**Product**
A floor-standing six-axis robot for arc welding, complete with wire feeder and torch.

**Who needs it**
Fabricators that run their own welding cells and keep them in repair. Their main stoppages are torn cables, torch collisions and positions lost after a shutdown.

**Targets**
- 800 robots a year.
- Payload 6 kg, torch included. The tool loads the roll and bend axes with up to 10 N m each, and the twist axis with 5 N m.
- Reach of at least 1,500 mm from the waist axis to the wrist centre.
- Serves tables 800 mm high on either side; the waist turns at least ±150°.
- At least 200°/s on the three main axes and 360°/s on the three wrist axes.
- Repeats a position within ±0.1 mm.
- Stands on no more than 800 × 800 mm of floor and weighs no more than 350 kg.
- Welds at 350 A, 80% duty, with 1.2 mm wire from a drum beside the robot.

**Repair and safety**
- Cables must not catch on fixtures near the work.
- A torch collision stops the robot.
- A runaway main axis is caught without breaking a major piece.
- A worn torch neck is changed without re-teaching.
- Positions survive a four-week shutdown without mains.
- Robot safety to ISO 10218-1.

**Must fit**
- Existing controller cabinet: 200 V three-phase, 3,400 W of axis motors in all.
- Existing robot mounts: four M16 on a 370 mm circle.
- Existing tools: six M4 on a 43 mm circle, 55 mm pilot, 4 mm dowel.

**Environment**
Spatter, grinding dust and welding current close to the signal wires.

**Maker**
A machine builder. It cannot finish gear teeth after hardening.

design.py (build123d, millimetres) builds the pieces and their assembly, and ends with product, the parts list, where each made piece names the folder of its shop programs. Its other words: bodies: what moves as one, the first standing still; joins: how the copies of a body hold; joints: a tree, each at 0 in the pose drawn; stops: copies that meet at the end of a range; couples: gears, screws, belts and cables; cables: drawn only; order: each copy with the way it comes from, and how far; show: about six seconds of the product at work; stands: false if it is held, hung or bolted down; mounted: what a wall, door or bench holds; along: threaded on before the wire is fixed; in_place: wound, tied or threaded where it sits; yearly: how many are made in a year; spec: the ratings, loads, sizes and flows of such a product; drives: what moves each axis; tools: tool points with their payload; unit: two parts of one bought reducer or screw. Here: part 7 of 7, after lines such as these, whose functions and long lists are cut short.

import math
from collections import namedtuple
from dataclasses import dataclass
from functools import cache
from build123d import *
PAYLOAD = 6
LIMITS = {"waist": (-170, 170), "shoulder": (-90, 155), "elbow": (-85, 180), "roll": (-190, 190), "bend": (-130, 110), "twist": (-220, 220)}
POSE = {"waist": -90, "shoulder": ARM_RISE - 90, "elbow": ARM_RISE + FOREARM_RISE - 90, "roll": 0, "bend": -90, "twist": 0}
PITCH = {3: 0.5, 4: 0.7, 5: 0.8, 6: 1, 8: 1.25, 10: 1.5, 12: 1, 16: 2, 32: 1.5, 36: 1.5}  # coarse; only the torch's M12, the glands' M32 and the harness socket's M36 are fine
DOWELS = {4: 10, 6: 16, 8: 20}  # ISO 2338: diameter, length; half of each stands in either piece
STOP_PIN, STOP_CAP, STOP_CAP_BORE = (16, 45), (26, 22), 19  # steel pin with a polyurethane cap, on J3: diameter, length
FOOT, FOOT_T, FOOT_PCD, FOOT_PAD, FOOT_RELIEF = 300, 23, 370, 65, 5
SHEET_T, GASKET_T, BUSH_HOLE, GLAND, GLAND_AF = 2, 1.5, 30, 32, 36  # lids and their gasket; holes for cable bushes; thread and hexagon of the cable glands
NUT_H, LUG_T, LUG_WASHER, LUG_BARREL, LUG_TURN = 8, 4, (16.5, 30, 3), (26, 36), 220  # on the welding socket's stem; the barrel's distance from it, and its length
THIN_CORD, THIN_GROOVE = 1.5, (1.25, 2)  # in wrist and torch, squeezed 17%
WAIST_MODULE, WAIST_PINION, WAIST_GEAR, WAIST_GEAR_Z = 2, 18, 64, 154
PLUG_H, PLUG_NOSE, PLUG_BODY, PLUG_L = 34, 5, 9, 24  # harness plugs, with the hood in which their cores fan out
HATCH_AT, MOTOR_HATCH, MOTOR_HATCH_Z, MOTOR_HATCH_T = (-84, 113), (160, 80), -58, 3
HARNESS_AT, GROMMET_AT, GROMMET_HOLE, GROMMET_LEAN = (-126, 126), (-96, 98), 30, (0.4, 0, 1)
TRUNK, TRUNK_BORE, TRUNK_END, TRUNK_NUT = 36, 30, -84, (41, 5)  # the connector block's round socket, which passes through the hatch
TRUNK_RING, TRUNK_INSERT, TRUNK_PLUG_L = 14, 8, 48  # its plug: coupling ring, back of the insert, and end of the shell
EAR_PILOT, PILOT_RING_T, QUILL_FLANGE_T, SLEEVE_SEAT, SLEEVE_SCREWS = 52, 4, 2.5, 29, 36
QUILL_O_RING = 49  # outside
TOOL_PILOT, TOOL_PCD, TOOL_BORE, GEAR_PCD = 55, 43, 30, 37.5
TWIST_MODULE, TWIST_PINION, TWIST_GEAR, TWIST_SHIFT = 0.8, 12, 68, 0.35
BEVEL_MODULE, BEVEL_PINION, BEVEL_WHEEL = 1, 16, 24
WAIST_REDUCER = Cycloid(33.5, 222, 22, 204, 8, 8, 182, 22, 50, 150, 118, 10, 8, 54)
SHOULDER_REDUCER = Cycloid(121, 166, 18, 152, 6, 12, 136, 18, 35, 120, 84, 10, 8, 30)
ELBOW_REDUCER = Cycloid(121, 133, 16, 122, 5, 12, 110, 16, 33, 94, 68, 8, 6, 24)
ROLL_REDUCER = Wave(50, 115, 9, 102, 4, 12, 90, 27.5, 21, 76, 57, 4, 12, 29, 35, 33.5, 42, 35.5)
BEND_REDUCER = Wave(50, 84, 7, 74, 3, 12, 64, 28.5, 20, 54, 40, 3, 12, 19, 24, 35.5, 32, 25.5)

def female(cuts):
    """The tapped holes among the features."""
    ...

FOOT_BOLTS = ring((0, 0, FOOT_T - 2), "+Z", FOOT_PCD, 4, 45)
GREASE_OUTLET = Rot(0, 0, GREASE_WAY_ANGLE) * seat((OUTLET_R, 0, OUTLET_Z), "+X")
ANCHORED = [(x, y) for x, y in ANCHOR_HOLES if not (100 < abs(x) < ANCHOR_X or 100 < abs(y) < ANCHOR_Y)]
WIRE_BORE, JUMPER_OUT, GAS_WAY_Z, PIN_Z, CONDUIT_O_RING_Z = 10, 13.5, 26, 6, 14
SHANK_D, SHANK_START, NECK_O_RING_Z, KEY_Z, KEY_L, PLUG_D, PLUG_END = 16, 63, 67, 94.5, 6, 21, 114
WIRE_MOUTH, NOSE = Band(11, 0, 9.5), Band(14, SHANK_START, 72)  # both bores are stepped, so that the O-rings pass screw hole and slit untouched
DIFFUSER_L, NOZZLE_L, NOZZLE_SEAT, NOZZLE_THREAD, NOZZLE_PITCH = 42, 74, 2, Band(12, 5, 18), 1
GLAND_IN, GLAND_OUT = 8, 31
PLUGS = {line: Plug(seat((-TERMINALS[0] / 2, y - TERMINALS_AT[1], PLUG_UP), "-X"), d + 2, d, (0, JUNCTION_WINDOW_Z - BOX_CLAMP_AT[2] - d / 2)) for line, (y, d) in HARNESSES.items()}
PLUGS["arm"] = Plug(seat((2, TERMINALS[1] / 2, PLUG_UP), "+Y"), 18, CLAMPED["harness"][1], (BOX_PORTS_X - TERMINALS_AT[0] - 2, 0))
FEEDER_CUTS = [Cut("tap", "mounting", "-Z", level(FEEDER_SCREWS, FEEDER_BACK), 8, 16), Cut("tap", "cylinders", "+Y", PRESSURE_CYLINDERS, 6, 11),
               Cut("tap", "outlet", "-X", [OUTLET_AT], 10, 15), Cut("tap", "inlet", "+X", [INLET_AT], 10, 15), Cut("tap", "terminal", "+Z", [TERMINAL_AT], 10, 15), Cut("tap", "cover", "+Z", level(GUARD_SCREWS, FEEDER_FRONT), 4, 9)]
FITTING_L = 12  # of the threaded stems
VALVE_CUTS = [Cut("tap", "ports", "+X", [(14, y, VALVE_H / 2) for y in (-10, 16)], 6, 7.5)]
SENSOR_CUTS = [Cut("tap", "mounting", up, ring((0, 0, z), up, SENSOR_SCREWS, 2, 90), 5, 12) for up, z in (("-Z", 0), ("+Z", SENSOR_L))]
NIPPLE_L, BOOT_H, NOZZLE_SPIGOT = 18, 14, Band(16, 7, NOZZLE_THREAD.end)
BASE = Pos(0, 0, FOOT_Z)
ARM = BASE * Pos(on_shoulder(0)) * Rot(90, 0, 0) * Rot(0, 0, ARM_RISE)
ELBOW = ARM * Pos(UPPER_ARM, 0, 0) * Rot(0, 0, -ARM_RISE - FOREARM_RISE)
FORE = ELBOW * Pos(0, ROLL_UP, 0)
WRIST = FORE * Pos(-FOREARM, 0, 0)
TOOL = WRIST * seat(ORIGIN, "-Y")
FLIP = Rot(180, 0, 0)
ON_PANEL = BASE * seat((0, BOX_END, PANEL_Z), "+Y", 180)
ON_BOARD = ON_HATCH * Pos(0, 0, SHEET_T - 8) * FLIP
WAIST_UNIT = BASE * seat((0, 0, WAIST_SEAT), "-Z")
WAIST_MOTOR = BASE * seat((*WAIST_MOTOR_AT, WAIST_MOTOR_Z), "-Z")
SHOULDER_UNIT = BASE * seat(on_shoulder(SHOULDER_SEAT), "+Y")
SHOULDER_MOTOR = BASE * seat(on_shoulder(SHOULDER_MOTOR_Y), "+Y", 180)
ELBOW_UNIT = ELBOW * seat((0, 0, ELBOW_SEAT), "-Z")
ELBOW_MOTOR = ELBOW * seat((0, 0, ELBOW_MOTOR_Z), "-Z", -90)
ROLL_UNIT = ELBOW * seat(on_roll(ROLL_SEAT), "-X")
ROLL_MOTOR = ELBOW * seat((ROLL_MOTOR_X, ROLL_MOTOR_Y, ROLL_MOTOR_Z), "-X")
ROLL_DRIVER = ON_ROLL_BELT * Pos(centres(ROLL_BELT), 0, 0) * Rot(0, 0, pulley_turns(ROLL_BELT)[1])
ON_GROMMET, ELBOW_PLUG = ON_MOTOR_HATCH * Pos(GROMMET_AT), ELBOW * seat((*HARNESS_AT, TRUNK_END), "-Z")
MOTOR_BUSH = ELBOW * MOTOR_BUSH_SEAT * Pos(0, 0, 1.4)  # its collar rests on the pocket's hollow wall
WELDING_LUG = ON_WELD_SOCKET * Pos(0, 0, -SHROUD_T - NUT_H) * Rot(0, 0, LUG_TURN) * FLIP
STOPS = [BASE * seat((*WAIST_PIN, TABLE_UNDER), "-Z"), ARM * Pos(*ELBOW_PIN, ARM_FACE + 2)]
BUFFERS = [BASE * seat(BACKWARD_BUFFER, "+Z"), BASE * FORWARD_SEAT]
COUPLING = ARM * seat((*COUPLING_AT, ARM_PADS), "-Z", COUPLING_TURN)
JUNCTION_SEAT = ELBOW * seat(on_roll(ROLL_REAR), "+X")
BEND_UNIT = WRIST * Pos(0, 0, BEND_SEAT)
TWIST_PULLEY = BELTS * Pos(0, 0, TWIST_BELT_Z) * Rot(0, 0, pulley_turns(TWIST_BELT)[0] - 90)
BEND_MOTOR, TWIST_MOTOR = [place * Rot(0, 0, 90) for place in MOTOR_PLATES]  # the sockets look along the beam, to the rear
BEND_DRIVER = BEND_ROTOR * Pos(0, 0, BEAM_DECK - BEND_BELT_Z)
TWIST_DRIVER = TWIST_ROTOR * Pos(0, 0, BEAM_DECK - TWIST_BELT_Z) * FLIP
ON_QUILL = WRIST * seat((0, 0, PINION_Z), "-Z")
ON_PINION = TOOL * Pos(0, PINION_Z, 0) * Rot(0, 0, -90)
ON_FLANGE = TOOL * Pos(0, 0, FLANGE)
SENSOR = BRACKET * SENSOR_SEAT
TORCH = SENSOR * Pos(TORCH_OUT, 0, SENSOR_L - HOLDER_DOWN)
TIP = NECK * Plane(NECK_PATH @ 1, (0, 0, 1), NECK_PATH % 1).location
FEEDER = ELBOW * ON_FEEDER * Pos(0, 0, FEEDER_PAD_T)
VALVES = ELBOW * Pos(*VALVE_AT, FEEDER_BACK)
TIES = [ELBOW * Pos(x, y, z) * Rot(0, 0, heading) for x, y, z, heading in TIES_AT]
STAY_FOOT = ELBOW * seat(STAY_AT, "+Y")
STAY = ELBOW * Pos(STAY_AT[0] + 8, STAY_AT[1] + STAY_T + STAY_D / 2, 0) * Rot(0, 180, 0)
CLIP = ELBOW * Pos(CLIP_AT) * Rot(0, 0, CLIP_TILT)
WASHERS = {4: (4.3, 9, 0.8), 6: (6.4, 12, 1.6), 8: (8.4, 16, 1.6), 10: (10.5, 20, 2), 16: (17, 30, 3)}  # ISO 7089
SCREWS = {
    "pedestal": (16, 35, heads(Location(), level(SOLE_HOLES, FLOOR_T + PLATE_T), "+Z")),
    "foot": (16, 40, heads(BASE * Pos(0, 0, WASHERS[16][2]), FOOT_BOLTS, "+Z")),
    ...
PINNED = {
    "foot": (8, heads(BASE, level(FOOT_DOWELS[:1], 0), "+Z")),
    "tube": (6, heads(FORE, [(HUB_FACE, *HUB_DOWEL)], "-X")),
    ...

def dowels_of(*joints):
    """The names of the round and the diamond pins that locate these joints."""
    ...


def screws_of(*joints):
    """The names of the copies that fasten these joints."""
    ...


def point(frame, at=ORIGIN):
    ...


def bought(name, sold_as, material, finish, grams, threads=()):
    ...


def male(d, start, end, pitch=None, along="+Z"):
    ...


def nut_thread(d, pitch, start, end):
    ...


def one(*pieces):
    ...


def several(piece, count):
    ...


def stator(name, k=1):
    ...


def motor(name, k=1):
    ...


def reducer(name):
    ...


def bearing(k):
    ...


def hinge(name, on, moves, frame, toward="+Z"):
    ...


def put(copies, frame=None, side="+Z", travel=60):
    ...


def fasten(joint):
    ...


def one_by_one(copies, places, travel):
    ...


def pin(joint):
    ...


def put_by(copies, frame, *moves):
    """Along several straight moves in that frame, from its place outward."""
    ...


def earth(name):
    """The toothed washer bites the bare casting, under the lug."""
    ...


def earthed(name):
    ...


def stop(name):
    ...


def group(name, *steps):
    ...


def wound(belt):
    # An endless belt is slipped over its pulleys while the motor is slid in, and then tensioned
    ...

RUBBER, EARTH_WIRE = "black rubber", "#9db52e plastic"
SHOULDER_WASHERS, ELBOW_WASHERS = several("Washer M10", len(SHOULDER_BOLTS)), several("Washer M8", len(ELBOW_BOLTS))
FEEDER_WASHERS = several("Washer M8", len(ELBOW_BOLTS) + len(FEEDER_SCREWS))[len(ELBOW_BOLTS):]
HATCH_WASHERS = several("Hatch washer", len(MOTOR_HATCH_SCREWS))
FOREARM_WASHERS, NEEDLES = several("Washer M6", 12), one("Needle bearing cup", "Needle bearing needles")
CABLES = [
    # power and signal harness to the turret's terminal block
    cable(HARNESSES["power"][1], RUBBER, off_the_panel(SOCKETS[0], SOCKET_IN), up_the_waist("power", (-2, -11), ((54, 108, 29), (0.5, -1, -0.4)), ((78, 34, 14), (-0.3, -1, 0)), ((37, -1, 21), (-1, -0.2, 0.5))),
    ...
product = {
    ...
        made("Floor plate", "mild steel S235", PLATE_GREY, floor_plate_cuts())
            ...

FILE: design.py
        | bought("Union nut", "panel nut M16x1.5", "brass", "nickel", 18, nut_thread(16, 1.5, 0, NUT_H))
        | bought("Terminal block", "keyed plug-in distribution block, 400 V 32 A", "PA6", "grey plastic", 70)
        | bought("Power plug", "keyed crimp plug with hood, 36 poles, power and brake contacts, 400 V 25 A", "PA6", "grey plastic", 18)
        | bought("Signal plug", "keyed crimp plug with hood, 40 poles, 50 V 2 A", "PA6", "grey plastic", 12)
        | bought("Arm plug", "keyed crimp plug with hood, 60 poles, mixed contacts, 250 V 16 A", "PA6", "grey plastic", 20)
        | bought("Connector block", "keyed plug-in connector block with a round bulkhead socket M36, 60 poles, 250 V 16 A", "PA6", "grey plastic", 120,
                 [{"male": True, "d": TRUNK, "pitch": PITCH[TRUNK], "from": (*HARNESS_AT, TRUNK_END), "to": (*HARNESS_AT, MOTOR_HATCH_Z)}])
        | bought("Elbow plug", "keyed round plug with coupling ring M36 and shell for a gland M32, 60 poles, 250 V 16 A, IP67", "aluminium", "nickel", 130,
                 nut_thread(TRUNK, PITCH[TRUNK], -TRUNK_RING, 0) + nut_thread(GLAND, PITCH[GLAND], TRUNK_PLUG_L - GLAND_IN - 3, TRUNK_PLUG_L))
        | bought("Harness entry", "split rubber cable entry grommet, holes of 16 and 11, IP54", "rubber", RUBBER, 24)
        | bought("Lead boot", "slit barbed rubber grommet with sleeve, for a hole of 30 and leads of 9, 8, 6 and 6", "rubber", RUBBER, 14)
        | bought("Conduit coupling", "insulating sliding eye for a wire conduit, bore 30, on a foot", "PA6", "black plastic", 20)
        | bought("Cable bush", "slit barbed rubber grommet for a hole of 30 and lines of 16, 8 and 6, IP54", "rubber", RUBBER, 6)
        | bought("Lead bush", "slit barbed rubber grommet for a hole of 30 and eight leads of 3.5 to 8, IP54", "rubber", RUBBER, 7)
        | bought("Motor bush", "slit barbed rubber grommet for a hole of 25 and leads of 7 and 5, IP54", "rubber", RUBBER, 5)
        | bought("Cable tie", "cable tie, 4 wide, cut short", "PA6", "#cfc8bc plastic", 0.4)
        | bought("Bolt bush", "insulating shoulder bush for M8", "phenolic laminate", "#4c4844 plastic", 2)
        | bought("Terminal washer", "insulating washer 10.2 x 40 x 2", "phenolic laminate", "black plastic", 3)
        | bought("Conduit clip", "rubber stop clip for a conduit of 10", "rubber", RUBBER, 12)
        | bought("Earth lug", "crimp earth lug M5, 6 mm2", "copper", "tin", 2)
        | bought("Lock washer", "toothed lock washer M5", "steel", "zinc steel", 0.4)  # drawn without its teeth
        | bought("Hatch washer", "toothed lock washer M4", "steel", "zinc steel", 0.2)  # likewise
        | bought("Grommet", "slit rubber grommet for a hole of 30 in sheet of 3 and lines of 16, 8 and 6, IP54", "rubber", RUBBER, 6)
        | bought("Power junction", "insulated torch cable junction 400 A with gas inlet", "PA6", "black plastic", 320)
        | bought("Valve block", "solenoid valve block 24 V, one gas and two air valves", "aluminium", "#24272e paint", 350, female(VALVE_CUTS))
        | bought("Valve fitting", "twin push-in fitting M6 for two tubes of 6", "brass", "brass", 30, male(6, -6, 0))
        | bought("Wire feeder", "four-roll wire feed unit with insulated roll frame, gear motor 42 V 100 W and encoder, wire 0.8 to 1.6", "aluminium", "#1f232b paint", 2600, female(FEEDER_CUTS))
        | bought("Feeder cover", "roll guard, sold for the wire feed unit", "PC", "#232833 plastic", 90)
        | bought("Feeder terminal", "stud terminal of the roll frame, M10 stem", "brass", "brass", 240, male(10, -FITTING_L, 0))
        | bought("Pressure cylinder", "miniature air cylinder for the feed rolls, M6 nose", "brass", "brass", 60, male(6, -8, 0))
        | bought("Feeder outlet", "wire conduit coupling with bend guard, M10 stem", "PA6", "black plastic", 60, male(10, -FITTING_L, 0))
        | bought("Feeder inlet", "curved wire conduit coupling, M10 stem", "PA6", "black plastic", 25, male(10, -FITTING_L, 0, along="+X"))
        | bought("Cable swivel", "insulated torch cable swivel elbow 400 A", "PA6", "black plastic", 260)
        | bought("Shock sensor", "torch shock sensor, normally closed contact 24 V", "aluminium", "#3a3028 paint", 380, female(SENSOR_CUTS))
        | bought("Conduit nipple", "push-in end plug of 10 for a wire conduit, gas-tight on its liner", "brass", "brass", 18)
        | bought("Jumper nipple", "crimp end fitting M12x1, 400 A, for a welding cable of 70 mm2 with a gas core", "copper", "copper", 34, male(12, -FITTING_L, 0))
        | bought("Torch boot", "silicone boot for a torch head of 48", "silicone", RUBBER, 20)
        | bought("Neck sleeve", "glass-braided silicone insulating sleeve 15 x 18, 250 C", "silicone", RUBBER, 14)
        | bought("Nozzle insulator", "MIG nozzle insulator M12x1 to M16x1", "glass-mica ceramic", "#2c2a28 plastic", 4,
                 nut_thread(NOZZLE_THREAD.d, NOZZLE_PITCH, NOZZLE_THREAD.start + 1, NOZZLE_THREAD.end) + male(*NOZZLE_SPIGOT, NOZZLE_PITCH))
        | bought("Nozzle", "MIG gas nozzle, conical, bore 12, thread M16x1", "copper", "copper", 42, nut_thread(NOZZLE_SPIGOT.d, NOZZLE_PITCH, NOZZLE_SPIGOT.start, NOZZLE_SPIGOT.end + 2))
        | bought("Contact tip", "MIG contact tip M6 x 40 for 1.2 wire", "copper", "copper", 13, male(6, -8, 0))
        | {f"{name} O-ring": {"bought": f"ORING {outside - 2 * THIN_CORD:g}x{THIN_CORD}"} for name, outside in (("Sleeve", TOOL_BORE), ("Spigot", SLEEVE_SEAT), ("Quill", QUILL_O_RING), ("Neck", NOSE.d), ("Conduit", WIRE_BORE))}
        | {"Bearing inner ring": {"bought": "BEARING 696"}, "Bearing outer ring": {"bought": "BEARING 696"}, "Standoff": {"bought": "STANDOFF M3x8"},
           "Stop pin": {"bought": f"ISO2338 {STOP_PIN[0]}x{STOP_PIN[1]}"}, "Neck key": {"bought": f"ISO2338 4x{KEY_L}"}, "Handle key": {"bought": f"ISO2338 4x{KEY_L}"},
           "Floor screw": {"bought": "ISO10642 M4x12"}, "Outlet plug": {"bought": "ISO4026 M10x10"}, "Cartridge screw": {"bought": "ISO4026 M4x10"}, "Conduit screw": {"bought": "ISO4026 M4x16"},
           "Set screw M3": {"bought": "ISO4026 M3x3"}, "Set screw M4": {"bought": "ISO4026 M4x5"}, "Set screw M6": {"bought": "ISO4026 M6x6"}}
        | {f"Dowel {d}": {"bought": f"ISO2338 {d}x{length}"} for d, length in DOWELS.items()}
        | {f"Washer M{d}": {"bought": f"ISO7089 M{d}"} for d in WASHERS}
        | {f"Screw M{d}x{length}": {"bought": f"ISO4762 M{d}x{length}"} for d, length, _ in SCREWS.values()}
    ),
    "bodies": {
        "base": one("Base"),
        "turret": [*one("Turret", "Waist reducer case", "Waist O-ring", "Tube seal", "Pinion seal", "Junction lid", "Lid gasket", "Terminal block", "Harness entry", "Harness clamp", "Lead boot", "Cable gland", "Cable clamp",
                        "Power plug", "Signal plug", "Arm plug", "Lifting bracket", "Bracket shelf", "Shoulder reducer case", "Shoulder O-ring", "Shoulder seal"),
                   *stator("Waist"), *stator("Shoulder"), *several("Grease nipple", 4), *several("Buffer", 2), *stop("Waist stop"), *earth("turret"), *earth("table"),
                   *screws_of("turret clamp", "harness clamp", "waist case", "waist motor", "junction lid", "terminals", "lifting bracket", "shelf", "shoulder case", "shoulder motor")],
        "upper arm": [*one("Upper arm", "Shoulder reducer carrier", "Elbow reducer carrier", "Conduit coupling"), *several("Hub cover", 2), *several("Cable clamp", 3)[1:], "Grease nipple-5", "Set screw M6-6",
                      *several("Carrier O-ring", 3)[1:], *SHOULDER_WASHERS, *ELBOW_WASHERS, *stop("Stop"), *earth("upper arm"), *dowels_of("upper arm"),
                      *screws_of("shoulder carrier", "elbow carrier", "hub covers", "cable clamps", "coupling")],
        "elbow": [*one("Elbow housing", "Elbow reducer case", "Elbow O-ring", "Elbow seal", "Roll reducer case", "Roll belt", "Roll bracket", "Roll liner", "Power junction", "Side plate", "Lead cover", "Motor hatch",
                       "Hatch gasket", "Grommet", "Cable bush", "Lead bush", "Motor bush", "Socket nut", "Elbow plug", "Connector block", "Elbow striker", "Feeder arm", "Feeder post", "Feeder pad", "Terminal washer",
                       "Valve block", "Stay foot", "Stay rod", "Stay eye", "Conduit clip"), *several("Bolt bush", 2), *FEEDER_WASHERS, *several("Cable tie", len(TIES)), *HATCH_WASHERS,
                  *several("Set screw M6", 5), *several("Washer M4", 2), *several("Valve fitting", 2), "Cable gland-2", *earth("elbow"),
                  *stator("Elbow"), *stator("Roll"), *one("Wire feeder", "Feeder cover", "Feeder terminal", "Feeder outlet", "Feeder inlet"), *several("Pressure cylinder", 2),
                  *screws_of("elbow case", "elbow motor", "roll case", "roll motor", "roll bracket", "side plate", "cable tie", "elbow face", "lead cover", "motor hatch", "connector block", "striker",
                             "power junction", "stay", "feeder arm", "feeder", "feeder cover", "valves")],
        "forearm": [*one("Forearm tube", "Roll hub", "Liner bush", "Roll reducer carrier", "Front forearm", "Cable guide", "Belt cover", "Bend belt", "Twist belt", "Bend reducer case"), *several("Motor plate", 2),
                    *stator("Wrist", 1), *stator("Wrist", 2), *FOREARM_WASHERS, *earth("forearm"), *dowels_of("tube", "beam"),
                    *screws_of("roll hub", "tube", "beam front", "beam rear", "cable guide", "bend case", "bend motor", "twist motor", "motor plates", "belt cover")],
        "wrist": [*one("Wrist body", "Bend reducer carrier", "Pilot ring", "Quill", "Pinion cartridge", "Bearing housing", "Twist bearing outer ring", "Seal cap", "Flange seal", "Cable sleeve", "Sleeve O-ring",
                       "Spigot O-ring", "Housing O-ring", "Quill O-ring", "Quill seal"),
                  *NEEDLES, *several("Bearing outer ring", 3), *several("Cartridge screw", 2), *screws_of("ear", "seal cap", "cable sleeve", "grease plugs", "spatter guard")],
        "flange": [*one("Tool flange", "Twist gear", "Twist bearing inner ring", "Insulator", "Torch bracket", "Cable swivel", "Shock sensor", "Torch holder", "Torch handle", "Torch body", "Torch boot",
                        "Conduit nipple", "Conduit O-ring", "Conduit screw", "Jumper nipple", "Neck O-ring", "Neck plug", "Neck key", "Handle key", "Torch neck", "Neck sleeve", "Diffuser", "Nozzle insulator", "Nozzle", "Contact tip"),
                   "Set screw M4-5", *dowels_of("insulator", "torch bracket", "shock sensor", "torch holder", "torch handle"),
                   *screws_of("twist gear", "insulator", "torch bracket", "shock sensor", "torch holder", "holder pinch", "neck pinch")],
        "waist input": [*one("Waist reducer input", "Centre gear"), *screws_of("centre gear")],
        "waist rotor": [*one("Waist motor rotor", "Waist pinion", "Pinion washer", "Bonded seal M5"), *screws_of("waist pinion")],
        "shoulder rotor": [*one("Shoulder motor rotor", "Shoulder reducer input", "Bonded seal M6"), *screws_of("shoulder input")],
        "elbow rotor": [*one("Elbow motor rotor", "Elbow reducer input"), "Bonded seal M5-2", *screws_of("elbow input")],
        "roll input": [*one("Roll reducer input", "Roll pulley"), *screws_of("roll pulley")],
        "roll rotor": [*one("Roll motor rotor", "Roll motor pulley"), "Set screw M4-1"],
        "bend input": [*one("Bend reducer input", "Bend pulley"), *screws_of("bend pulley")],
        "bend rotor": ["Wrist motor rotor-1", "Bend motor pulley-1", "Set screw M4-2"],
        "twist pinion": [*one("Twist pinion", "Bevel wheel"), "Set screw M3-2", "Setting ring-3", "Bearing inner ring-3"],
        "cross shaft": [*one("Cross shaft", "Bevel pinion", "Twist pulley"), "Set screw M3-1", "Set screw M4-4", *several("Setting ring", 2), "Bearing inner ring-1", "Bearing inner ring-2"],
        "twist rotor": ["Wrist motor rotor-2", "Twist motor pulley-1", "Set screw M4-3"],
    },
    "joins": [
        # MAG fillet welds
        *[[*one(a, b), "weld"] for a, b in (("Pedestal column", "Pedestal sole"), ("Pedestal top", "Pedestal column"), ("Bracket shelf", "Lifting bracket"),
                                            ("Feeder post", "Feeder arm"), ("Stay rod", "Stay foot"), ("Stay eye", "Stay rod"))],
        *[[*one(end, "Torch neck"), "solder"] for end in ("Neck plug", "Diffuser")],  # silver brazed with a flame, in a jig that clocks the key to the bend
        [*one("Torch body", "Neck plug"), "clamp"],
        [*one("Torch holder", "Torch handle"), "clamp"],
        *[[*one(a, b), "glue"] for a, b in (("Bevel pinion", "Cross shaft"), ("Bevel wheel", "Twist pinion"))],  # retaining compound, besides a set screw on a flat
        *[[*one(a, b), "press"] for a, b in (("Tube seal", "Turret"), ("Pinion seal", "Turret"), ("Shoulder seal", "Turret"), ("Elbow seal", "Elbow housing"), ("Flange seal", "Seal cap"),
                                             ("Lead boot", "Turret"), ("Needle bearing cup", "Pinion cartridge"), ("Torch body", "Torch handle"), ("Torch boot", "Torch handle"), ("Neck key", "Neck plug"),
                                             ("Handle key", "Torch holder"), ("Quill seal", "Quill"), ("Grommet", "Motor hatch"))],
        # Dowels are m6 and diamond pins p6; they are driven into a made piece, never into a bought unit
        *[[copy, f"{holder}-1", "press"] for joint, holder in (("foot", "Pedestal top"), ("waist", "Base"), ("upper arm", "Upper arm"), ("tube", "Roll hub"), ("beam", "Forearm tube"), ("insulator", "Tool flange"),
                                                               ("torch bracket", "Insulator"), ("shock sensor", "Torch bracket"), ("torch holder", "Torch holder"), ("torch handle", "Torch body")) for copy in dowels_of(joint)],
        *[[copy, "Cable tube-1", "press"] for copy in several("Tube bush", 2)],
        *[[stop(name)[0], holder, "press"] for name, casting in (("Waist stop", "Turret-1"), ("Stop", "Upper arm-1")) for holder in (casting, stop(name)[1])],
        [*one("Stop post", "Base"), "glue"],  # retaining compound, which lets a bent post be drawn out warm
        *[[*one(f"{line.title()} plug", "Terminal block"), "press"] for line in PLUGS],  # gripped by their contacts; their latches are left off
        *[[copy, "Battery hatch-1", "press"] for copy in several("Standoff", 4)],  # self-clinching: the sheet flows into their undercut
        *[[copy, "Elbow housing-1", "press"] for copy in one("Cable bush", "Lead bush", "Motor bush")],
        # Transition fits: shoulders and the setting rings locate these rings, not the grip
        *[[copy, holder, "press"] for k, holders in enumerate(2 * [one("Cross shaft", "Quill")] + [one("Twist pinion", "Pinion cartridge")]) for copy, holder in zip(bearing(k + 1), holders)],
    ],
    # The ranges are the controller's limits
    "joints": [
        hinge("waist", "base", "turret", BASE),
        hinge("shoulder", "turret", "upper arm", ARM),
        hinge("elbow", "upper arm", "elbow", ELBOW, "-Z"),
        hinge("roll", "elbow", "forearm", ROLL_UNIT),
        hinge("bend", "forearm", "wrist", WRIST, "-Z"),
        hinge("twist", "wrist", "flange", ON_FLANGE),
        *[hinge(name, on, name, frame) for name, on, frame in (
            ("waist input", "turret", WAIST_UNIT), ("waist rotor", "turret", WAIST_MOTOR), ("shoulder rotor", "turret", SHOULDER_MOTOR), ("elbow rotor", "elbow", ELBOW_MOTOR),
            ("roll input", "elbow", ROLL_UNIT), ("roll rotor", "elbow", ROLL_MOTOR), ("bend input", "forearm", BEND_UNIT * FLIP), ("bend rotor", "forearm", BEND_MOTOR),
            ("twist pinion", "wrist", ON_PINION), ("cross shaft", "wrist", ON_QUILL), ("twist rotor", "forearm", TWIST_MOTOR))],
    ],
    "stops": [{"joint": joint, "at": round(limit - POSE[joint] + beyond, 1), "between": pair} for joint, ends in (
        ("waist", [(beyond, one("Waist stop cap", "Stop post")) for beyond in (-1.2, 1.2)]),
        ("shoulder", [(-1.6, one("Upper arm", "Buffer")), (2.2, ["Upper arm-1", "Buffer-2"])]),
        ("elbow", [(-2.1, one("Stop cap", "Elbow striker")), (2.7, one("Stop cap", "Elbow housing"))])) for limit, (beyond, pair) in zip(LIMITS[joint], ends)],
    "couples": [
        *[{"follows": follower, "drive": name.lower(), "ratio": -unit.ratio, "between": one(f"{name} reducer input", f"{name} reducer carrier"), "unit": True} for follower, name, unit in (
            ("waist input", "Waist", WAIST_REDUCER), ("shoulder rotor", "Shoulder", SHOULDER_REDUCER), ("elbow rotor", "Elbow", ELBOW_REDUCER), ("roll input", "Roll", ROLL_REDUCER), ("bend input", "Bend", BEND_REDUCER))],
        {"follows": "waist rotor", "drive": "waist input", "ratio": -WAIST_GEAR / WAIST_PINION, "between": one("Waist pinion", "Centre gear")},
        {"follows": "twist pinion", "drive": "twist", "ratio": -TWIST_GEAR / TWIST_PINION, "between": one("Twist pinion", "Twist gear")},
        {"follows": "cross shaft", "drive": "twist pinion", "ratio": -BEVEL_WHEEL / BEVEL_PINION, "between": one("Bevel pinion", "Bevel wheel")},
        # The twist motor also turns as the wrist bends, which its drive's "with" says and its couple leaves out
        *[{"follows": f"{name.lower()} rotor", "drive": drive, "between": one(f"{name} motor pulley", f"{name} pulley"), "belt": f"{name} belt-1"} for name, drive in (("Roll", "roll input"), ("Bend", "bend input"), ("Twist", "cross shaft"))],
    ],
    # Rated torque: the motor's x ratio x efficiency, and no more than the reducer's. The amplifier holds the twist's peak to what its gears bear.
    "drives": [
        {"joint": "waist", "by": one("Waist motor case", "Waist motor rotor"), "rated": 450, "peak": 1200, "speed": 225, "brake": True},
        {"joint": "shoulder", "by": one("Shoulder motor case", "Shoulder motor rotor"), "rated": 600, "peak": 1500, "speed": 225, "brake": True},
        {"joint": "elbow", "by": one("Elbow motor case", "Elbow motor rotor"), "rated": 185, "peak": 550, "speed": 225, "brake": True},
        {"joint": "roll", "by": one("Roll motor case", "Roll motor rotor"), "rated": 28, "peak": 84, "speed": 425, "brake": True},
        {"joint": "bend", "by": one("Wrist motor case", "Wrist motor rotor"), "rated": 13, "peak": 34, "speed": 425, "brake": True},
        {"joint": "twist", "by": ["Wrist motor case-2", "Wrist motor rotor-2"], "rated": 10, "peak": 20, "speed": 629, "brake": True, "with": "bend"},
    ],
    "tools": [{"on": "Tool flange-1", "at": point(ON_FLANGE), "payload_kg": PAYLOAD}],
    "cables": CABLES,
    "order": [
        group("pedestal", put(one("Pedestal sole")), put(one("Pedestal column"), BASE), put(one("Pedestal top"), BASE)),
        group("waist reducer", put(reducer("Waist")), put(one("Centre gear"), BASE), fasten("centre gear"), put(one("Waist O-ring"), BASE)),
        *[group(f"{name.lower()} reducer", put(reducer(name)[:2]), put(one(f"{name} O-ring"), frame, "-Z")) for name, frame in (("Shoulder", SHOULDER_UNIT), ("Elbow", ELBOW_UNIT))],
        group("waist motor", put(motor("Waist")), put(one("Waist pinion"), WAIST_MOTOR), put(one("Pinion washer"), WAIST_MOTOR), put(one("Bonded seal M5"), WAIST_MOTOR), fasten("waist pinion")),
        group("turret", put(one("Turret")), put(one("Tube seal"), WAIST_UNIT, travel=80), put(["@waist reducer"], WAIST_UNIT), fasten("waist case"), put(one("Pinion seal"), BASE),
              put(one("Lead boot"), BASE, "-Y"), put(one("Cable gland"), BASE, "+Y"), *earthed("turret"), *earthed("table"), put(["@waist motor"], BASE, travel=100), fasten("waist motor"),
              put(one("Terminal block"), BASE), put(screws_of("terminals"), BASE, travel=70), put(several("Grease nipple", 4)[2:], BASE),
              *one_by_one(stop("Waist stop"), 2 * [STOPS[0]], 30), *one_by_one(several("Buffer", 2), BUFFERS, 20)),
        group("panel", put(one("Connector panel")), put([*several("Panel socket", 2), "Socket shroud-1", *several("Hose union", 2)], ON_PANEL), fasten("sockets"), put(one("Welding socket"), ON_PANEL),
              put(one("Socket washer"), ON_PANEL, "-Z"), put(several("Union nut", 3), ON_PANEL, "-Z"), *one_by_one([*one("Welding lug", "Lug washer"), "Union nut-4"], 3 * [WELDING_LUG], 60)),
        group("battery", put(one("Battery hatch")), put(several("Standoff", 4), BASE), put(one("Battery board"), ON_BOARD), fasten("board")),
        group("cable tube", put(one("Cable tube")), put(one("Carrier O-ring"), BASE, travel=120), put(one("Tube bush"), BASE, "-Z")),
        group("base", put(one("Base")), pin("waist"), put(one("Outlet O-ring"), BASE, travel=90), put(one("Outlet plug"), BASE * GREASE_OUTLET, travel=20), put(one("Stop post"), BASE, travel=130),
              put(["@turret"], BASE, travel=100), fasten("waist carrier"), put(["@cable tube"], BASE, "-Z", 200), fasten("cable tube"),
              {"put": ["Tube bush-2"], "path": [[0, 0, 40], [0, 25, 0], [0, 0, 260]]}, *earthed("base"), put_by(one("Base clamp"), BASE, (0, 0, 20), (0, 130, 0)), put(["@panel"], ON_PANEL), fasten("panel"),
              put(screws_of("base clamp"), BASE, travel=110), put(["@battery"], BASE), fasten("battery hatch"), put(one("Cable floor"), BASE, "-Z"), put(several("Floor screw", 4), BASE, "-Z")),
        group("lifting bracket", put(one("Lifting bracket")), put(one("Bracket shelf"), ARM), fasten("shelf")),
        *[group(f"{name.lower()} motor", put(motor(name)), put(one(f"{name} reducer input"), frame), put([washer], frame), fasten(f"{name.lower()} input"))
          for name, frame, washer in (("Shoulder", SHOULDER_MOTOR, "Bonded seal M6-1"), ("Elbow", ELBOW_MOTOR, "Bonded seal M5-2"))],
        group("upper arm", put(one("Upper arm")), put(several("Carrier O-ring", 3)[1:], ARM), pin("upper arm"), *one_by_one(stop("Stop"), 2 * [STOPS[1]], 30),
              *earthed("upper arm"), put(one("Conduit coupling"), COUPLING), fasten("coupling")),
        group("roll reducer", put(reducer("Roll")), put(one("Roll pulley"), ROLL_UNIT, "-Z"), fasten("roll pulley")),
        group("roll motor", put(motor("Roll")), put(one("Roll bracket"), ROLL_MOTOR), fasten("roll motor"), put(one("Roll motor pulley"), ROLL_MOTOR), put(["Set screw M4-1"], ROLL_DRIVER, "+X", 8)),
        group("elbow plug", put(one("Elbow plug")), put(["Cable gland-2"], ELBOW_PLUG)),
        group("elbow", put(one("Elbow housing")), put(several("Set screw M6", 5), ELBOW, travel=100), fasten("elbow face"), put(one("Elbow seal"), ELBOW, travel=100), put_by(one("Motor bush"), MOTOR_BUSH, (0, 0, 20), (0, -60, 0)),
              put(["@elbow reducer"], ELBOW_UNIT), fasten("elbow case"), put(["@elbow motor"], ELBOW, travel=140), fasten("elbow motor"), put(["@roll reducer"], ROLL_UNIT), fasten("roll case"),
              put(one("Cable bush", "Lead bush"), ELBOW, "+X", 90), put(["@roll motor"], ELBOW, "-Z", 130), wound("Roll belt"), put(several("Washer M4", 2), ELBOW), fasten("roll bracket"),
              *earthed("elbow"), put(one("Connector block"), ELBOW, "-Z"), fasten("connector block"), put(one("Hatch gasket"), ELBOW, "-Z"), put(one("Motor hatch"), ELBOW, "-Z"), put(HATCH_WASHERS, ELBOW, "-Z"), fasten("motor hatch"),
              put(one("Socket nut"), ELBOW, "-Z"), put(one("Grommet"), ELBOW, "-Z"), put(one("Elbow striker"), ELBOW, "-Z"), fasten("striker")),
        group("quill", put(one("Quill")), put(one("Quill seal"), ON_QUILL, "-Z")),
        group("cable sleeve", put(one("Cable sleeve")), put(one("Sleeve O-ring"), TOOL), put(one("Spigot O-ring"), TOOL, "-Z")),

        group("cross shaft", put(one("Cross shaft")), put(bearing(1), ON_QUILL, "-Z"), put(["Setting ring-1"], ON_QUILL, "-Z"), put(one("Bevel pinion"), ON_QUILL, "-Z"), put(["Set screw M3-1"], ON_QUILL, "+X", 12),
              put(["@quill"], ON_QUILL, travel=100), put(bearing(2), ON_QUILL)),
        group("twist pinion", put(one("Pinion cartridge")), put(NEEDLES, TOOL), put(bearing(3), TOOL, "-Z"), put(one("Twist pinion"), TOOL), put(["Setting ring-3"], TOOL, "-Z")),
        # These pins are pressed in on the bench, so that no press force goes through the wrist's bearings
        *[group(name.lower(), put(one(name)), pin(joint)) for name, joint in (("Tool flange", "insulator"), ("Insulator", "torch bracket"), ("Torch bracket", "shock sensor"))],
        group("flange", put(one("Bearing housing")), put(one("Twist bearing outer ring", "Twist bearing inner ring"), TOOL), put(one("Seal cap"), TOOL), put(one("Flange seal"), TOOL),
              put(["@tool flange"], TOOL), put(one("Twist gear"), TOOL, "-Z"), fasten("twist gear")),
        group("wrist", put(one("Wrist body")), put(["@cable sleeve"], TOOL), fasten("cable sleeve"), put(one("Bevel wheel"), WRIST, "-Z"), put(["@twist pinion"], TOOL, travel=80), put(["Set screw M3-2"], ON_PINION, "+X"),
              put(several("Cartridge screw", 2), ON_PINION, "+X"), put(one("Housing O-ring"), TOOL), put(["@flange"], TOOL), fasten("seal cap"), put(one("Quill O-ring"), WRIST, "-Z"),
              *[step for joint in ("grease plugs", "spatter guard") for step in one_by_one(screws_of(joint), SCREWS[joint][2], 12)]),
        *[group(f"{name.lower()} motor", put(motor("Wrist", k)), put([f"Motor plate-{k}"], BEND_MOTOR), fasten(f"{name.lower()} motor"), put(one(f"{name} motor pulley"), BEND_MOTOR), put([f"Set screw M4-{k + 1}"], driver, "+X", 8))
          for k, name, driver in ((1, "Bend", BEND_DRIVER), (2, "Twist", TWIST_DRIVER))],
        group("front forearm", put(one("Front forearm")), put(reducer("Bend"), WRIST), fasten("bend case"), put(one("Bend pulley"), WRIST, "-Z"), fasten("bend pulley"), put(one("Pilot ring"), WRIST), put(["@cross shaft"], WRIST, travel=100),
              put(["@wrist"], WRIST), fasten("ear"), put(["@bend motor"], WRIST, "-Z", 90), put(["@twist motor"], WRIST, "-Z", 90), wound("Bend belt"), put(["Setting ring-2"], WRIST, "-Z"), put(one("Twist pulley"), WRIST, "-Z"),
              put(["Set screw M4-4"], TWIST_PULLEY, "+X", 35), wound("Twist belt"), fasten("motor plates"), put(one("Cable guide"), WRIST), fasten("cable guide"), *earthed("forearm")),
        group("neck", put(one("Torch neck")), put(one("Neck plug"), TORCH, "-Z"), put(one("Diffuser"), TIP), put(one("Neck key"), TORCH, "+Y"), {"put": one("Neck sleeve"), "along": "Torch neck-1"},
              put(one("Neck O-ring"), TORCH, "-Z"), put(one("Nozzle insulator"), TIP), put(one("Contact tip"), TIP), put(one("Nozzle"), TIP, travel=80)),
        group("conduit end", put(one("Conduit nipple")), put(one("Conduit O-ring"), TORCH)),
        group("torch holder", put(one("Torch holder")), put(one("Handle key"), TORCH, "+X", 15), pin("torch holder")),
        group("torch", put(one("Torch body")), put(["Set screw M4-5"], TORCH, "-X"), put(one("Torch handle"), TORCH, travel=140), *one_by_one(dowels_of("torch handle"), PINNED["torch handle"][1], 15),
              put(["@torch holder"], TORCH, travel=80), fasten("holder pinch"), put(one("Jumper nipple"), TORCH, "-Z"), put(["@conduit end"], TORCH, "-Z"), put(one("Conduit screw"), TORCH, "+Y"),
              put(one("Torch boot"), TORCH, "-Z"), put(["@neck"], TORCH, travel=80), fasten("neck pinch")),
        group("feeder", put(one("Wire feeder")), put(one("Feeder cover"), FEEDER), fasten("feeder cover"), put(several("Pressure cylinder", 2), FEEDER, "+Y"),
              put(one("Terminal washer"), FEEDER), put(one("Feeder terminal"), FEEDER), put(one("Feeder outlet"), FEEDER, "-X"), put(one("Feeder inlet"), FEEDER, "+X")),
        group("feeder bracket", put(one("Feeder arm")), put(one("Feeder post"), ELBOW, "+Y")),
        group("stay", put(one("Stay foot")), put(one("Stay rod"), STAY_FOOT), put(one("Stay eye"), STAY, "+X")),
        put(one("Floor plate")), put(several("Floor anchor", len(ANCHORED)), BASE), put(["@pedestal"], BASE), fasten("pedestal"),
        pin("foot"), put(["@base"], BASE), *[{"put": [copy], "path": [[0, 0, 8], [math.copysign(100, spot.X), 0, 0]]} for copy, spot in zip(several("Washer M16", 4), FOOT_BOLTS)], fasten("foot"),
        put(one("Shoulder seal"), ARM), put(several("Grease nipple", 2), ARM, travel=20), put(["@shoulder reducer"], SHOULDER_UNIT, travel=90), fasten("shoulder case"),
        put(["@shoulder motor"], ARM, travel=200), fasten("shoulder motor"),
        put(["@upper arm"], SHOULDER_UNIT), put(SHOULDER_WASHERS, ARM, "-Z", 80), fasten("shoulder carrier"), put(["@elbow"], ARM), put(ELBOW_WASHERS, ARM, "-Z", 80), fasten("elbow carrier"),
        put(one("Liner bush"), ROLL_UNIT), put(one("Roll hub"), ROLL_UNIT), fasten("roll hub"), pin("tube"), put(one("Forearm tube"), ROLL_UNIT),
        *[put_by(copies[k:k + 3], FORE, (-30, 0, 0), (0, 0, side)) for copies in (FOREARM_WASHERS, screws_of("tube")) for k, side in ((0, 100), (3, -100))],
        pin("beam"), put(["@front forearm"], ROLL_UNIT), put(FOREARM_WASHERS[6:10], FORE, "-X", 20), fasten("beam front"), put(FOREARM_WASHERS[10:], FORE, "+X", 20), fasten("beam rear"),
        put(one("Roll liner"), JUNCTION_SEAT, travel=170), put(one("Power junction"), JUNCTION_SEAT), fasten("power junction"),
        put(one("Cable clamp"), BASE, travel=25), fasten("turret clamp"), put(several("Cable clamp", 3)[1:], ARM, "-Z"), fasten("cable clamps"),
        put_by(one("Arm plug"), BASE, (0, PLUG_NOSE + 0.5, 0), (0, 0, 45)), put_by(one("Power plug", "Signal plug"), BASE, (-PLUG_NOSE - 0.5, 0, 0), (0, 0, 45)), put(["@elbow plug"], ELBOW_PLUG),
        put(one("Harness entry", "Harness clamp"), BASE, travel=40), put(screws_of("harness clamp"), BASE, travel=70), put(one("Lid gasket"), BASE, travel=20),
        put(one("Junction lid"), BASE, travel=20), fasten("junction lid"), put(["@lifting bracket"], ARM), fasten("lifting bracket"), put(["Grease nipple-5", "Set screw M6-6"], ARM, "-Z", 80),
        put(several("Hub cover", 2), ARM, "-Z"), fasten("hub covers"),
        put(one("Side plate"), ELBOW), fasten("side plate"), fasten("cable tie"), put(one("Lead cover"), ELBOW), fasten("lead cover"), put(one("Belt cover"), FORE, "-Z"), fasten("belt cover"),
        put(["@feeder bracket"], ELBOW, "-Y", 10), fasten("feeder arm"), put(several("Bolt bush", 2), ELBOW, "-Z", 20), put(one("Feeder pad"), ELBOW, travel=100), put(["@feeder"], ELBOW, travel=100),
        put(FEEDER_WASHERS, ELBOW, "-Z", 20), fasten("feeder"), put(one("Valve block"), ELBOW), fasten("valves"), put(["@stay"], STAY_FOOT), fasten("stay"),
        put(several("Valve fitting", 2), VALVES, "+X"), put(one("Conduit clip"), CLIP, "+Y"), {"put": several("Cable tie", len(TIES)), "in_place": "tied"},
        put(["@insulator"], TOOL), fasten("insulator"), put(["@torch bracket"], TOOL), put(one("Cable swivel"), TOOL), fasten("torch bracket"),
        put(one("Shock sensor"), SENSOR), fasten("shock sensor"), put(["@torch"], TORCH, travel=90), fasten("torch holder"),
    ],
    "show": [
        {"move": {"waist": -22, "shoulder": 62, "elbow": 8, "roll": 20, "bend": 16, "twist": -60}, "seconds": 1.5},
        {"move": {"waist": 22, "shoulder": 62, "elbow": 8, "roll": -20, "bend": 16, "twist": 60}, "seconds": 2, "steady": True},
        {"move": {"waist": 170, "shoulder": 40, "elbow": 22, "roll": 70, "bend": 60, "twist": 170}, "seconds": 1.5},
        {"move": {"waist": 0, "shoulder": 0, "elbow": 0, "roll": 0, "bend": 0, "twist": 0}, "seconds": 1.5},
    ],
    "stands": False,
    "mounted": ["Floor plate-1", *several("Floor anchor", len(ANCHORED))],
    "spec": {
        "grams": 170000 + 118000,
        "volts": 200,
        "watts": 3400,
        "mates": [["Base-1", f"PCD {FOOT_PCD}"], ["Tool flange-1", f"PCD {TOOL_PCD}"]],
        "flows": [{"of": "shielding gas", "bar": 0.2, "in": point(TORCH, (JUMPER_OUT, 0, 4)), "out": point(TIP, (5, 0, NOZZLE_L - 4)), "bore": 2}],
    },
}
